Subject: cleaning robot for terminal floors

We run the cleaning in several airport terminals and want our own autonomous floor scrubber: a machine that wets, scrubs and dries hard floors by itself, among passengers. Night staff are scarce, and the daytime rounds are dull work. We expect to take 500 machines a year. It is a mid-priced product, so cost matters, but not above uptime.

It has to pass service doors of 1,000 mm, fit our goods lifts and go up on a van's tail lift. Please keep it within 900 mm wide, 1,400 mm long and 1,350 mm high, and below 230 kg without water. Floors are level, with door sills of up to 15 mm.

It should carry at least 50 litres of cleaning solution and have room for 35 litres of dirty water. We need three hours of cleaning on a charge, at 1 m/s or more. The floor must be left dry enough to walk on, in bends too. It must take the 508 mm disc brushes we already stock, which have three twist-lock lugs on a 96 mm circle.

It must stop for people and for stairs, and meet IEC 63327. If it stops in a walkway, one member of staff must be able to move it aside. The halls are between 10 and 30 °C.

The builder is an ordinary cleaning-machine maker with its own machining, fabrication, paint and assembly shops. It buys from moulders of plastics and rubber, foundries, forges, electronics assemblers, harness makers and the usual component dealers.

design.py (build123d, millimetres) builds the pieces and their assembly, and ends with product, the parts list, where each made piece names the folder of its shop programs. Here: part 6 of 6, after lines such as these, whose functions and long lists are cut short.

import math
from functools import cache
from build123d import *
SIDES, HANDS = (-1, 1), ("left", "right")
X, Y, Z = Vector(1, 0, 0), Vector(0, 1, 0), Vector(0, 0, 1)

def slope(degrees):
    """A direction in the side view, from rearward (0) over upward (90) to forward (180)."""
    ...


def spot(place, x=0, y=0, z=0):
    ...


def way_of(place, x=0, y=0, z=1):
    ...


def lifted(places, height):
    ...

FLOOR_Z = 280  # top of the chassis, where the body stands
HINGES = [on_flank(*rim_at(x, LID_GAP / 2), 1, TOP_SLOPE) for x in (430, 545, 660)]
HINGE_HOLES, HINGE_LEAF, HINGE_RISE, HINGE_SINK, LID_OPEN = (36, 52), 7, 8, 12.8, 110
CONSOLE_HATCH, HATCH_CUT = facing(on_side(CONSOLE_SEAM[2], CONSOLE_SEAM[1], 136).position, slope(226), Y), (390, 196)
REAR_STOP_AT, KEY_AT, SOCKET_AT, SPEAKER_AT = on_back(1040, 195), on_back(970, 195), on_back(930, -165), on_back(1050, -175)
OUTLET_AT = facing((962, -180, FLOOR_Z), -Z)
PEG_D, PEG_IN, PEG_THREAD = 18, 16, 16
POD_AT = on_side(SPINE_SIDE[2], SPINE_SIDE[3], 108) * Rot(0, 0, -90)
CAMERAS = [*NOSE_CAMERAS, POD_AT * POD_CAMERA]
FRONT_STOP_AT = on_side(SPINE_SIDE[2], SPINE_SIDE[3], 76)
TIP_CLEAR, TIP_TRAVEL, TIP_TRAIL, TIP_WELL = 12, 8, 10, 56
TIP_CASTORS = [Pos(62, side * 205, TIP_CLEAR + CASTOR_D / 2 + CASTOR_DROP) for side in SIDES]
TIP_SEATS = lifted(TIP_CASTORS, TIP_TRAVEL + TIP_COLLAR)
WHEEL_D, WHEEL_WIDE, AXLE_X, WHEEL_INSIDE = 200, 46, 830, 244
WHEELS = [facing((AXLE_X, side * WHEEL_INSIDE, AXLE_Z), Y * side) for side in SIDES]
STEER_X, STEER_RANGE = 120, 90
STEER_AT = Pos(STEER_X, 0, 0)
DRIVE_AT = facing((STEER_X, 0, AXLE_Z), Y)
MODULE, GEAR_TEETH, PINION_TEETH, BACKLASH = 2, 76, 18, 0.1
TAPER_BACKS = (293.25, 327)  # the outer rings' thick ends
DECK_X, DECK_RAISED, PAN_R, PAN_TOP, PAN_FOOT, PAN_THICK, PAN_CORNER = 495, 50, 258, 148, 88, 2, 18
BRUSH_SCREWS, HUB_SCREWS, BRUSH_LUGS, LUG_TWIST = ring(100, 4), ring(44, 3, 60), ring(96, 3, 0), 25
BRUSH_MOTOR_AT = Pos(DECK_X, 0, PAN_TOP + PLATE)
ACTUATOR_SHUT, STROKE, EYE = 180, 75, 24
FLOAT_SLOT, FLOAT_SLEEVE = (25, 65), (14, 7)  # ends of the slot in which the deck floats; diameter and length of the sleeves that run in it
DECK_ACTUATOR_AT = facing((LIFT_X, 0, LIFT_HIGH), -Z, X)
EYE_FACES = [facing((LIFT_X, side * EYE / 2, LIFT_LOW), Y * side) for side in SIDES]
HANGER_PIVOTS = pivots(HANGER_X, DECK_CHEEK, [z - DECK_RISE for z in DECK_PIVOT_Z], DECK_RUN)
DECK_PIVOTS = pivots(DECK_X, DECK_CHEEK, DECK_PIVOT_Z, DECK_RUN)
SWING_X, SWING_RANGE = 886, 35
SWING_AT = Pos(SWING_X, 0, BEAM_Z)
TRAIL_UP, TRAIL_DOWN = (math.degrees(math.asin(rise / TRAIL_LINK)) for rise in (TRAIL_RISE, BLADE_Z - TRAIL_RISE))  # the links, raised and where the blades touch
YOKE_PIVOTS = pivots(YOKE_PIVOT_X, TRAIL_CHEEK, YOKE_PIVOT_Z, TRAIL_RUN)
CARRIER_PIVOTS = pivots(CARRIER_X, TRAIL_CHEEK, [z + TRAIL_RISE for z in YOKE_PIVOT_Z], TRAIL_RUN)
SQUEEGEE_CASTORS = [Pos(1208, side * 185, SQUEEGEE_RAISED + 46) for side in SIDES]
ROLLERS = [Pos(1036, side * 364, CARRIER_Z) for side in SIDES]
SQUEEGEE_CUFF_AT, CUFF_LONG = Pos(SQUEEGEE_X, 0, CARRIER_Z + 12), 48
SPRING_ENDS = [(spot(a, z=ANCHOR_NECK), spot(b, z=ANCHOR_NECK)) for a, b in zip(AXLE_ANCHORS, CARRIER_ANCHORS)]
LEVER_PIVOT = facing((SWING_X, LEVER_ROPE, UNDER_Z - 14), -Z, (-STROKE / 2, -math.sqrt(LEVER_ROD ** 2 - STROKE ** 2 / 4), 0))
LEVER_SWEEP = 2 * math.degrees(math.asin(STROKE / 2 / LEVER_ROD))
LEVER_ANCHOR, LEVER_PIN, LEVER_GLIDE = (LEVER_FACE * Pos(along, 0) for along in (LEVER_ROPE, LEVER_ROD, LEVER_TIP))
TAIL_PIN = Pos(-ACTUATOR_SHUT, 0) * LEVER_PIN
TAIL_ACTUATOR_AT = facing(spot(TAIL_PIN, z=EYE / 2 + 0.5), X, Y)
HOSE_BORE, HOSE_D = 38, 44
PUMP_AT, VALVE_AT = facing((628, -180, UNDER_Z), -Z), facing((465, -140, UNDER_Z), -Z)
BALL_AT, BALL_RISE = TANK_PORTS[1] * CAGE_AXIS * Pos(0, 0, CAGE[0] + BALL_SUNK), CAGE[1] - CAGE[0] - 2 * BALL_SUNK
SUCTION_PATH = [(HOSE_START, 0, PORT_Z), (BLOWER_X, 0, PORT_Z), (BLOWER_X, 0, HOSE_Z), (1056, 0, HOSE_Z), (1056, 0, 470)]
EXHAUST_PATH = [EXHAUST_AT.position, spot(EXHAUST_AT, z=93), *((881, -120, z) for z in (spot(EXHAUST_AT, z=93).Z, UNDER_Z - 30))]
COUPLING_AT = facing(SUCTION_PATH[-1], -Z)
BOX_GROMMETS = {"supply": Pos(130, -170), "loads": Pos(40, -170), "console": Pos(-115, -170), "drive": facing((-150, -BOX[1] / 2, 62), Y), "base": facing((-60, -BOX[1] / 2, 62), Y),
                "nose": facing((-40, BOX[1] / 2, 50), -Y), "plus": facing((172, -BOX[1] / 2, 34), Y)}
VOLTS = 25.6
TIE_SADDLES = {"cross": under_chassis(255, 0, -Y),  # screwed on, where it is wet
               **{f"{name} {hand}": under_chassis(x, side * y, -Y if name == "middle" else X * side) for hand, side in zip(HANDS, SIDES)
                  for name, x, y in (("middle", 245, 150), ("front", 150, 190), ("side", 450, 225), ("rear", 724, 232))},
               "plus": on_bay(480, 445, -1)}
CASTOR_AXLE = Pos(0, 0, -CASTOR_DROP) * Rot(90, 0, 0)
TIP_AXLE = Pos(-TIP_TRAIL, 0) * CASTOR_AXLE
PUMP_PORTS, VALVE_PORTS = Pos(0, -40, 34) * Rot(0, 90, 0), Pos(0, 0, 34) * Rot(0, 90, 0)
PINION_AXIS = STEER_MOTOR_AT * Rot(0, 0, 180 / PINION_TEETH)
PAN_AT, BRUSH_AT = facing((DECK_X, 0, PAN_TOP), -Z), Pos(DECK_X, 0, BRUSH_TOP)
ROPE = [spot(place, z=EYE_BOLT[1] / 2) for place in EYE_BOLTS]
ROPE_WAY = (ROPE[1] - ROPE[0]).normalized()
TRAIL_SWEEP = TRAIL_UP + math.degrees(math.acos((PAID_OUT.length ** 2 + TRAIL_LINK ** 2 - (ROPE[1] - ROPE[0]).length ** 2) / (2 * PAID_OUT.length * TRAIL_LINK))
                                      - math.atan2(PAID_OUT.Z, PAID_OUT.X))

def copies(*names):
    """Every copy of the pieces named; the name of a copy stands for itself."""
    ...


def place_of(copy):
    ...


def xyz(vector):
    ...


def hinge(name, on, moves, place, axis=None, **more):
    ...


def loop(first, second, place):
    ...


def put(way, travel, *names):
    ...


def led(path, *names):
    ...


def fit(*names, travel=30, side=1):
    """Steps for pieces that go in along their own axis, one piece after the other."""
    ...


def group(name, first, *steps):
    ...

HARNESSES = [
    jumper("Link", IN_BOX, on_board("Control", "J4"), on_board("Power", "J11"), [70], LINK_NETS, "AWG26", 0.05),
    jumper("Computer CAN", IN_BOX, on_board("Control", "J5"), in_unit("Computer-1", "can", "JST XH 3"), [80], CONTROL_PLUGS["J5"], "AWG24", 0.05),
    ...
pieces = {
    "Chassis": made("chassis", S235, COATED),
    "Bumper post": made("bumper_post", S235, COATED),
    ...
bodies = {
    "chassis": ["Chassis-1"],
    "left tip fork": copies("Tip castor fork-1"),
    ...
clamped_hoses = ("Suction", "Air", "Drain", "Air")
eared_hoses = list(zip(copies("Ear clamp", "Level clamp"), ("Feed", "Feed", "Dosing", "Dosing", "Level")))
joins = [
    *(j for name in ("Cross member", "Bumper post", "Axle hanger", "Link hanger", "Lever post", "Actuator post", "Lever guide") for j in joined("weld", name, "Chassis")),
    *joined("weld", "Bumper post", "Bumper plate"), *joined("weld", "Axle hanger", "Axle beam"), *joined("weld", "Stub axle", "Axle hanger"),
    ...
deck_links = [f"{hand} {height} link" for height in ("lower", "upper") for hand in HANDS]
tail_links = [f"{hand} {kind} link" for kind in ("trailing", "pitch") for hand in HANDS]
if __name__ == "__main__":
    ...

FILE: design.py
    joints = [
        hinge("steering", "chassis", "fork", STEER_AT * Pos(0, 0, TAPER_BACKS[0]), range=[-STEER_RANGE, STEER_RANGE]),
        hinge("steering pinion", "chassis", "pinion", PINION_AXIS * Pos(0, 0, FLOOR_Z)),
        hinge("traction", "fork", "drive wheel", DRIVE_AT, -Y),
        *(hinge(f"{hand} wheel", "chassis", f"{hand} wheel", place, -Y) for hand, place in zip(HANDS, lifted(WHEELS, WHEEL_WIDE / 2))),
        *(hinge(f"{hand} tip fork", "chassis", f"{hand} tip fork", place, type="turn-slide", range={"slide": [0, TIP_TRAVEL], "turn": [-180, 180]}) for hand, place in zip(HANDS, TIP_SEATS)),
        *(hinge(f"{hand} tip castor", f"{hand} tip fork", f"{hand} tip castor", place * TIP_AXLE) for hand, place in zip(HANDS, TIP_CASTORS)),
        hinge("deck actuator", "chassis", "deck actuator", DECK_ACTUATOR_AT, Y),
        hinge("deck lift", "deck actuator", "deck rod", DECK_ACTUATOR_AT, type="slide", range=[0, STROKE]),
        *(hinge(name, "chassis", name, place, Y) for name, place in zip(deck_links, HANGER_PIVOTS)),
        hinge("deck level", deck_links[0], "deck", DECK_PIVOTS[0], Y),
        hinge("brush", "deck", "brush", BRUSH_MOTOR_AT),
        hinge("squeegee swing", "chassis", "yoke", SWING_AT, range=[-SWING_RANGE, SWING_RANGE]),
        *(hinge(name, "yoke", name, place, Y) for name, place in zip(tail_links, YOKE_PIVOTS)),
        hinge("squeegee level", tail_links[0], "squeegee", CARRIER_PIVOTS[0], Y),
        *(hinge(f"{hand} castor", "squeegee", f"{hand} castor", place * CASTOR_AXLE) for hand, place in zip(HANDS, SQUEEGEE_CASTORS)),
        *(hinge(f"{hand} roller", "squeegee", f"{hand} roller", place) for hand, place in zip(HANDS, ROLLERS)),
        hinge("tail actuator", "chassis", "tail actuator", TAIL_PIN),
        hinge("squeegee lift", "tail actuator", "tail rod", TAIL_ACTUATOR_AT, type="slide", range=[0, STROKE]),
        hinge("lever", "chassis", "lever", LEVER_PIVOT, range=[-LEVER_SWEEP, 0]),
        hinge("float", "chassis", "float", BALL_AT, type="slide", range=[0, BALL_RISE], holds_by="load"),
        hinge("lid", "chassis", "lid", HINGES[0] * Pos(0, 0, HINGE_RISE), way_of(HINGES[0], -1, 0, 0), range=[0, LID_OPEN], holds_by=["Hinge foot-1", "Hinge leaf-1"]),
    ]
    loops = [
        # The lift bolt is a pin only while the deck hangs on it. On the floor it runs on down its slots, and the deck floats on its own 20 kg, 25 down and 15 up
        *(loop(name, "deck", place) for name, place in zip(deck_links[1:], DECK_PIVOTS[1:])), loop("deck rod", "deck", EYE_FACES[0] * Pos(0, 0, FLOAT_SLEEVE[1] / 2)),
        *(loop(name, "squeegee", place) for name, place in zip(tail_links[1:], CARRIER_PIVOTS[1:])), loop("tail rod", "lever", LEVER_PIN),
    ]

    def wheel_steps(k):
        out = Y * SIDES[k - 1]
        return [group(f"wheel {k}", f"Wheel hub-{k}", put(out, 60, f"Tyre-{k}"), put(-out, 40, f"Wheel bearing outer-{k}", f"Wheel bearing inner-{k}"), put(out, 50, f"Wheel spacer-{k}"),
                      put(out, 40, f"Wheel bearing outer-{k + 2}", f"Wheel bearing inner-{k + 2}")), put(out, 80, f"@wheel {k}")]

    def link_steps(kind, k, count):
        out = Y * SIDES[(k - 1) % 2]
        return [group(f"{kind} link {k}", f"{kind} link-{k}", put(-out, 20, f"{kind} bush-{k}", f"{kind} bush-{k + count}")), led([out * 20, Z * -260], f"@{kind} link {k}")]

    def camera_steps(k):
        inward = -way_of(CAMERAS[k - 1])
        return [group(f"camera {k}", f"Camera bracket-{k}", put(inward, 10, f"Camera nut-{2 * k - 1}", f"Camera nut-{2 * k}"),
                      put(-inward, 40, f"Depth camera-{k}"), put(inward, 20, f"Camera screw-{2 * k - 1}", f"Camera screw-{2 * k}")),
                led([inward * 5, *[way_of(POD_AT) * -90] * (k == 3), X * 300], f"@camera {k}"), put(-inward, 20, f"Window screw-{2 * k - 1}", f"Window screw-{2 * k}")]

    def saddle_steps(path, *names):
        counts = [k + 1 for k, name in enumerate(TIE_SADDLES) if name.split()[0] in names]
        return [led(path, *(f"Tie saddle-{k}" for k in counts)), put(-Z, 280, *(f"Saddle screw-{k}" for k in counts))]

    def from_below(name, first):
        return [led([way_of(place_of(copy)) * first, Z * -280], copy) for copy in copies(name)]

    def through_hatch(copy, first):
        inward = way_of(place_of(copy)) * first
        return led([inward, spot(CONSOLE_HATCH, z=-50) - place_of(copy).position - inward, way_of(CONSOLE_HATCH) * 250], copy)

    def slid_on(*hoses):
        return [{"put": [copy], "along": f"{name} hose-1"} for copy, name in eared_hoses if name in hoses]

    order = [
        {"put": ["Chassis-1"]}, put(-Z, 60, "Cross member", "Bumper post", "Axle hanger", "Link hanger", "Lever post", "Actuator post", "Lever guide"),
        put(-Z, 240, "Bumper cheek"), put(-Z, 40, "Castor shelf"), put(-Z, 120, "Bumper plate", "Axle beam"),
        put(X, 200, "Swing block"), *fit("Stub axle", travel=80), put(Z, 20, "Pump grommet", "Sensor grommet"), put(-X, 220, "Safety edge"),
        *(put(-Z, 100, f"Tip castor barrel-{k}", f"Tip castor fork-{k}", f"Tip castor wheel-{k}") for k in (1, 2)), *fit("Tip castor nut", travel=60), *fit("Rear collar", "Rear sonar"),
        *saddle_steps([Z * -280], "side", "rear"), *wheel_steps(1), *wheel_steps(2), *fit("Wheel washer", "Wheel screw", "Hub cap"),
        put(-Z, 280, "Pump"), led([X * -20, Z * -280], "Dosing hose"), *slid_on("Dosing"), led([X * -20, Z * -280], "Solenoid valve"), *fit("Pump screw", travel=280),

        put(Z, 50, "Steering motor", "Steering motor shaft"), *fit("Steering motor screw", "Stop screw", "Stop nut"), put(-Z, 280, "Steering pinion"), *from_below("Pinion screw", first=16),
        # The lower cone lies in its cup before the seal shuts it in. A tube through the upper cup then presses it on the post, and the housing comes with it
        group("steering head", "Steering housing", *fit("Steering cup", travel=40), put(-Z, 40, "Steering cone-1"), put(-Z, 20, "Steering seal")),
        group("fork", "Fork crown", put(-Z, 20, "Fork leg")),
        group("steering", "Steering post", put(Z, 130, "Steering gear"), put(-Z, 20, "@fork"), *fit("Fork screw", "Stop pin", "Tie mount-1", "Tie mount-2"),
              put(Z, 110, "@steering head"), put(Z, 50, "Steering cone-2"), *fit("Bearing nut", "Encoder ring", "Ring screw")),
        put(-Z, 380, "@steering"), *fit("Housing screw"),
        *(led([Y * side * 33, X * 15, X * 6 + Y * side * 10, Y * side * 30, Z * -125, X * 170, Z * -200], copy) for copy, side in zip(copies("Gear guard"), (1, -1))), *fit("Guard screw"),
        *saddle_steps([Z * -280], "cross", "middle"), *saddle_steps([Z * -130, X * 90, Z * -200], "front"),
        led([Z * -30, X * 12, Z * -200], "Drive motor", "Release lever", "Drive hub", "Drive tyre"), *fit("Axle nut", travel=20),
        group("reader", "Encoder bracket", *fit("Encoder reader", "Reader screw")), put(Z, 160, "@reader"), *fit("Bracket washer", "Bracket screw"),
        group("scanner", "Lidar arm", put(X, 60, "Sensor bracket"), *fit("Lidar", "Lidar screw"), *fit("Drop sensor", "Drop sensor screw", travel=60)),
        *fit("Lidar shim"), put(Z, 160, "@scanner"), *fit("Lidar foot screw"),

        group("brush drive", "Brush motor, Brush motor shaft", put(X, 70, "Shaft key")),
        group("plate", "Drive plate", *fit("Brush catch", "Catch screw")),
        group("deck", "Deck bracket", put(Z, 130, "Lift cheek"), *fit("Deck nut"), put(Z, 170, "@brush drive"), put(-Z, 50, "Deck pan"), *fit("Brush motor screw", "Nozzle", "Nozzle nut"), put(-Z, 60, "Brush hub"),
              put(-Z, 30, "@plate"), *fit("Plate screw", "Shaft screw"), put(-Z, 30, "Splash skirt"), put(-Z, 60, "Skirt band")),
        *(step for k in range(1, 5) for step in link_steps("Deck", k, 4)), *from_below("Hanger pin", first=32), *from_below("Hanger nut", first=10), put(-Z, 420, "@deck"),
        *(led([Y * side * 24, Z * -55, Y * side * 250], f"Deck pin-{k}") for k, side in zip((3, 4), SIDES)), *fit("Deck pin-1", "Deck pin-2", travel=280),
        group("deck lift", "Lift bridge", put(-Z, 120, "Clevis"), put(-Z, 100, "Actuator-1", "Actuator rod-1"), led([Y * -44, X * 60], "Clevis pin"), *fit("Clevis nut", travel=10)),
        put(Z, 280, "@deck lift"), *fit("Bridge screw"),
        *(led([Y * side * 51, Z * -6, Y * side * 300], copy) for copy, side in zip(copies("Float sleeve", "Lift bolt", "Lift nut"), 2 * SIDES)),

        *fit("Swing bush"), group("yoke", "Swing fork", put(X, 20, "Stop bar"), put(X, 20, "Link yoke")), put(X, 160, "@yoke"), led([Z * 70, Y * 70, Z * -250], "Swing pin"), *fit("Swing nut"),
        group("lever", "Lift lever", *fit("Lever bush", "Eye bolt-1", "Eye bolt nut-1")), led([Y * 40, Z * -60, X * 250], "@lever"), *fit("Lever pin"), led([Z * -40, X * 400], "Actuator-2", "Actuator rod-2"),
        led([Z * -60, Y * -30, X * 400], "Eye pin"),
        *link_steps("Trailing", 1, 2), *link_steps("Trailing", 2, 2), *fit("Pitch link", "Yoke pin"), *fit("Yoke nut", travel=10),
        put(X, 80, "Carrier"), *fit("Carrier pin"), *fit("Carrier nut", travel=10), *fit("Anchor", travel=10), *fit("Eye bolt-2", "Eye bolt nut-2"),
        *(led([Y * side * 30, Z * -150], copy) for copy, side in zip(copies("Centring spring"), SIDES)),

        put(Z, 200, "Battery tray"), put(Z, 200, "Battery"), put(Z, 260, "Battery strap"), *fit("Tray screw", "Tie mount-3", "Tie mount-4", "Tie mount-5", *copies("Tie mount")[-2:]),
        group("body", "Main body", *fit("Body insert M8", "Body insert M6", "Body insert M5", "Filler neck", "Outlet boss", "Level elbow", "Level clip", "Clip screw-1", "Console stud"),
              *fit("Tank stay", "Float collar-1", "Float switch-1", copies("Tie saddle")[-1], copies("Saddle screw")[-1], travel=70)),
        put(Z, 300, "@body"), *fit("Body washer", "Body bolt", "Shut-off valve", "Strainer"), {"put": ["Feed hose-1", "Level hose-1"], "in_place": "threaded"},
        *slid_on("Feed", "Level"), *fit("Level plug", travel=20),
        group("blower", "Blower shelf", *fit("Blower buffer", "Blower", "Blower screw", travel=15), put(-Z, 20, "Silencer")), put(Z, 600, "@blower"), *fit("Shelf screw"),
        {"put": ["Exhaust hose-1"], "in_place": "threaded"}, {"put": ["Exhaust clamp-1"], "along": "Exhaust hose-1"},

        group("power board", "Power board", *fit("Power terminal")),
        group("box", "Electronics box", *fit("Clinch nut"), *fit("Standoff", side=-1), {"put": copies("Corner sealant"), "in_place": "poured"},
              *fit(*(f"{name.capitalize()} grommet" for name in BOX_GROMMETS), travel=15), put(-X, 120, "@power board"), *fit("Control board", "Board screw", travel=15),
              *fit("Computer", "Converter", "Safety relay", "Tie mount-7", "Box unit screw", "Box gasket", travel=120)),
        group("bulkhead", "Bulkhead", *fit("Bulkhead nut M5", "Bulkhead nut M4", "Battery grommet", "Box buffer", "Traction drive", "Modem", "Main fuse", "Contactor", "Wall unit screw"),
              put(X, 40, "Tank peg"), *fit("Peg screw"), put(-X, 100, "@box"), put(-X, 160, "Cable arm"), *fit("Arm screw", "Box washer", "Box screw"), *fit("Wheel grommet", "Tie mount-6", travel=10)),
        led([X * -20, Z * 900], "@bulkhead"), *fit("Bulkhead washer", "Bulkhead screw", "Terminal nut", "Terminal cap", "Lug washer", "Lug screw", "Lug cap"),

        group("cage", "Float cage, Float ball", put(X, 20, "Hose clamp-5")), group("pick-up", "Drain elbow", put(X, 20, "Hose clamp-6")),
        group("tank", "Recovery tank", *fit("Tank spigot", "Float collar-2", "Float switch-2", "Tank insert", travel=70), put(X, 40, "Tank foot"), *fit("Foot screw"),
              led([X * -48, Z * 560], "@pick-up"), *(led([X * -95, Z * 520], name) for name in ("@cage", "Basket insert", "Debris basket")), led([X * -32, Z * 50, X * -58, Z * 470], "Basket screw"),
              {"put": ["Lid gasket-1"], "in_place": "wound"}),  # the seal comes off a roll and is pushed on all round the mouth
        led([X * (PEG_IN + 1.5), Z * 600], "@tank"), *fit("Ledge screw"), {"put": copies("Suction hose", "Air hose", "Drain hose"), "in_place": "threaded"},
        *({"put": [f"Hose clamp-{k + 1}"], "along": f"{name} hose-1"} for k, name in enumerate(clamped_hoses)),

        group("console", "Console", *fit("Console insert M6", "Console insert M5", "Console insert M4"), *(through_hatch(copy, -40) for copy in copies("Side camera")),
              *fit("Camera washer", "Side camera screw", "Camera seal", "Grip collar", "Eye collar", "Side eye", "Key switch", "Charge socket", "Loudspeaker", travel=40), put(Z, 40, "Beacon", "Beacon lens"),
              put(way_of(REAR_STOP_AT), 40, "Stop button-2", "Stop button head-2"), *(through_hatch(copy, 30) for copy in copies("Panel nut")[1:]),
              *fit("Grip", "Grip screw", "Screen gasket", "Touch screen", "Screen screw", "Drain clip", "Clip screw-2", travel=60), put(-X, 40, "Console angle"), *fit("Angle screw", "Lanyard screw-2")),
        led([Z * 20, slope(45) * 400], "@console"), *fit("Console strap", "Console screw"),

        *fit("Drain plug", travel=20), *fit("Filler cap", travel=60),
        group("lid", "Lid", *fit("Lid insert M6", "Lid insert M5", "Lid cap", "Cap washer", "Cap screw", "Lanyard screw-1")), put(Z, 200, "@lid"),
        *(put(way_of(HINGES[0]), 40, f"Hinge foot-{k}", f"Hinge leaf-{k}") for k in (1, 2, 3)), *fit("Hinge screw"), {"put": ["Lid lanyard-1"], "in_place": "opened"},

        group("box lid", "Box lid", *fit("Fan nut", "Air duct", "Fan", "Fan screw", "Outlet filter", "Filter screw", travel=40), put(-Z, 20, "Inlet filter")),
        put(-X, 60, "@box lid"), *fit("Tie mount-8", "Box lid screw"),
        group("nose", "Nose", put(way_of(POD_AT), 60, "Camera pod"), *camera_steps(3), *camera_steps(1), *camera_steps(2), put(way_of(FRONT_STOP_AT), 90, "Stop button-1", "Stop button head-1"),
              *fit("Panel nut-1", "Light strip")),
        put(-X, 320, "Front cover"), *fit("Cover screw", "Cover collar", "Front sonar", "Front lamp"), put(-X, 320, "@nose"), *fit("Nose screw"),
        put(-Y, 40, "Left skirt"), put(Y, 40, "Right skirt"), *fit("Skirt screw", "Skirt collar", "Side sonar", "Side lamp"),

        {**put(-Z, 120, "Brush back", "Bristles"), "turn": {"at": xyz(BRUSH_AT.position), "axis": [0, 0, 1], "angle": LUG_TWIST}},
        *(group(f"castor {k}", f"Squeegee castor fork-{k}, Squeegee castor wheel-{k}", *fit(f"Height nut-{k}")) for k in (1, 2)),
        group("squeegee", "Squeegee top", put(-Z, 20, "Rear wall", "Front wall"), *fit("Suction spigot"), put(-Z, 40, "Rear blade", "Front blade"), put(-Z, 60, "Rear strap", "Front strap"),
              *fit("Blade screw"), put(-Z, 80, "@castor 1"), put(-Z, 80, "@castor 2"), *fit("Castor lock nut", "Guard roller", "Roller pin")),
        put(X, 200, "@squeegee"), *fit("Star knob"), *fit("Hose coupling", "Squeegee cuff", "Cuff clamp", travel=50),
    ]

    product = {
        "name": "Autonomous floor scrubber", "yearly": 500, "pieces": pieces, "bodies": bodies, "joins": joins, "joints": joints, "loops": loops, "order": order,
        "stops": [{"joint": "squeegee swing", "at": side * SWING_RANGE, "between": ["Stop bar-1", "Axle beam-1"]} for side in SIDES],
        "slings": [["Lid lanyard-1", "chassis", "lid"]],
        "couples": [{"follows": "steering pinion", "drive": "steering", "ratio": -GEAR_TEETH / PINION_TEETH, "between": ["Steering pinion-1", "Steering gear-1"]},
                    {"follows": "squeegee level", "drive": "lever", "ratio": TRAIL_SWEEP / LEVER_SWEEP, "cable": True}],  # a mean ratio; on the floor the rope goes slack
        "springs": [{"copy": copy, "from": ["chassis", xyz(a)], "to": ["squeegee", xyz(b)]} for copy, (a, b) in zip(copies("Centring spring"), SPRING_ENDS)],
        "rolls": {"along": [-1, 0, 0], "wheels": [["traction", "Drive tyre-1"], ["left wheel", "Tyre-1"], ["right wheel", "Tyre-2"]], "driven_by": "traction"},
        "drives": [{"joint": "steering", "by": ["Steering motor-1", "Steering motor shaft-1"], "rated": 20, "peak": 26, "speed": 85},  # its bridge gives 3.2 A at most
                   {"joint": "traction", "by": ["Drive motor-1", "Drive hub-1"], "rated": 30, "peak": 60, "speed": 630, "brake": True},
                   {"joint": "brush", "by": ["Brush motor-1", "Brush motor shaft-1"], "rated": 20, "peak": 40, "speed": 1200},
                   {"joint": "deck lift", "by": ["Actuator-1", "Actuator rod-1"], "rated": 1000, "peak": 1000, "speed": 12, "brake": True},
                   {"joint": "squeegee lift", "by": ["Actuator-2", "Actuator rod-2"], "rated": 1000, "peak": 1000, "speed": 12, "brake": True}],
        "tools": [{"on": "Main body-1", "at": [650, 0, 600], "payload_kg": 70}],
        "carries": [{"on": ["Main body-1"], "newtons": 700}, {"on": ["Recovery tank-1"], "newtons": 400}],  # the body holds 56 litres up to its filler, the tank 40 up to its float
        # Rails: traction 25.6 V, 65 A with every motor at its rating: battery, 80 A fuse, contactor, power board (Battery plus, Fuse link, Supply plus and minus).
        #   Fuse and contactor stand behind the nose. The key enables the pack (J16): with the key out, its main studs are dead.
        #   Logic 25.6 V, 3.5 A: the battery's outlet, key switch, 7.5 A fuse on the control board (Console). From it: 12 V 5 A for computer and screen (converter),
        #   12 V 0.35 A for each LIN bus behind its own resettable fuse, 5 V for the steering encoder, 3.3 V for the controller.
        # Traction motor, brake and encoder: servo drive on a 30 A fuse (Drive, Wheel). Steering motor: bridge U1; its encoder: control J8 (Drive).
        # Brush and blower: Q1 and Q2 with shunts, 30 A fuses. Deck and squeegee actuators: bridges U2 and U3. Pump and valve: Q3 and Q4, 10 A fuse (all in Loads).
        #   The silicone wires behind these fuses bear 38 A (AWG12) and 16 A (AWG18).
        # Lidar: Ethernet, control J14 and safety relay; drop sensors: safety relay; sonars and lamps: control J9 and J10 (Base). Cameras and modem: USB (Nose, Screen hub).
        #   Floats, beacon, and the pack's state of charge on CAN: J11, J13, J16 (Console).
        #   The grips' force signals: control J17; their hold-to-run contacts: safety relay (Console). Fan: control J18.
        # Emergency stop: a stop button, or a plug in the charge socket, takes the torque off the drive, which closes the brake, and drops the contactor: all motors stop
        #   and the valve shuts. The relay resets only if the mirror contact shows the contactor open, and first charges the rail through power J12.
        # Protective stop: the lidar's field, a drop sensor or the safety edge takes the torque off and closes the brake; the control board stops brush and water.
        #   The contactor stays in, and the steering works.
        # The drive's logic and encoder run on the logic rail (control J6), whatever the contactor does. From the safety encoder it reports CREEP (0 to 0.1 m/s), AHEAD
        #   and BACK, each on two wires; if a pair disagrees, the relay stops the machine.
        # The field reaches 800 ahead and 300 to the sides, for a stop in 480. At CREEP, and so at every standstill, it is 150 ahead and as wide as the bumper:
        #   the machine starts again beside a wall. If that field, the edge or a drop sensor is still tripped, the relay allows BACK only.
        # By itself the machine backs only at CREEP and for one second, 100 mm along the track it came by, while both rear sonars are clear; else it turns on its rear axle.
        # By hand: with a hand on each grip the relay allows both ways past the lidar; the sum of the two pushes sets the speed and their difference steers.
        #   Cleaning ends with 8% left in the pack, which is kept for this.
        # With the squeegee down, the controller keeps the steering within 30 degrees; before a tighter turn it lifts the brush and dries the last track.
        "harnesses": HARNESSES,
        # The lift rope comes made up: a thimbled eye is crimped through each eye bolt. The stretch hose is screwed into its coupling, and its cuff is clamped on the squeegee:
        # it spans 283 raised and 365 lowered and swung, of the 750 that it can. Both are drawn as lines
        "cables": [{"d": 3, "finish": "stainless steel", "through": [["lever", xyz(ROPE[0]), xyz(ROPE_WAY)], ["squeegee", xyz(ROPE[1]), xyz(ROPE_WAY)]]},
                   {"d": HOSE_D, "finish": "black rubber", "through": [["chassis", xyz(spot(COUPLING_AT, z=20)), xyz(-Z)], ["squeegee", xyz(spot(SQUEEGEE_CUFF_AT, z=CUFF_LONG)), xyz(-Z)]]}],
        "show": [{"move": {"deck lift": DECK_RAISED, "squeegee lift": math.floor(STROKE * (TRAIL_UP + TRAIL_DOWN) / TRAIL_SWEEP), "brush": 360}, "seconds": 1},
                 {"move": {"traction": 400, "brush": 2160}, "seconds": 1.5, "steady": True},
                 {"move": {"steering": 30, "squeegee swing": -15, "brush": 3240}, "seconds": 1},
                 {"move": {"steering": -30, "squeegee swing": 15, "brush": 4680}, "seconds": 1.5},
                 {"move": {"steering": 0, "squeegee swing": 0, "deck lift": 0, "squeegee lift": 0}, "seconds": 1},
                 {"move": {"lid": 90}, "seconds": 1}],
        "spec": {"size": [1248, 790, 1223], "grams": 200000, "volts": VOLTS, "watts": 1300, "run_hours": 3,  # the dry mass is an estimate; 3 h at the mean draw take 3.9 of the pack's 4.4 kWh
                 "flows": [{"of": "water", "bar": 1, "in": xyz(spot(OUTLET_AT, z=5)), "out": xyz(spot(VALVE_AT * VALVE_PORTS, z=-28)), "bore": 6},
                           {"of": "air", "bar": 0.13, "in": xyz(Vector(SUCTION_PATH[-1]) + Z * 5), "out": xyz(Vector(EXHAUST_PATH[-1]) + Z * 5), "open": {"float": 0}, "shut": {"float": BALL_RISE}, "bore": 10}]},
    }
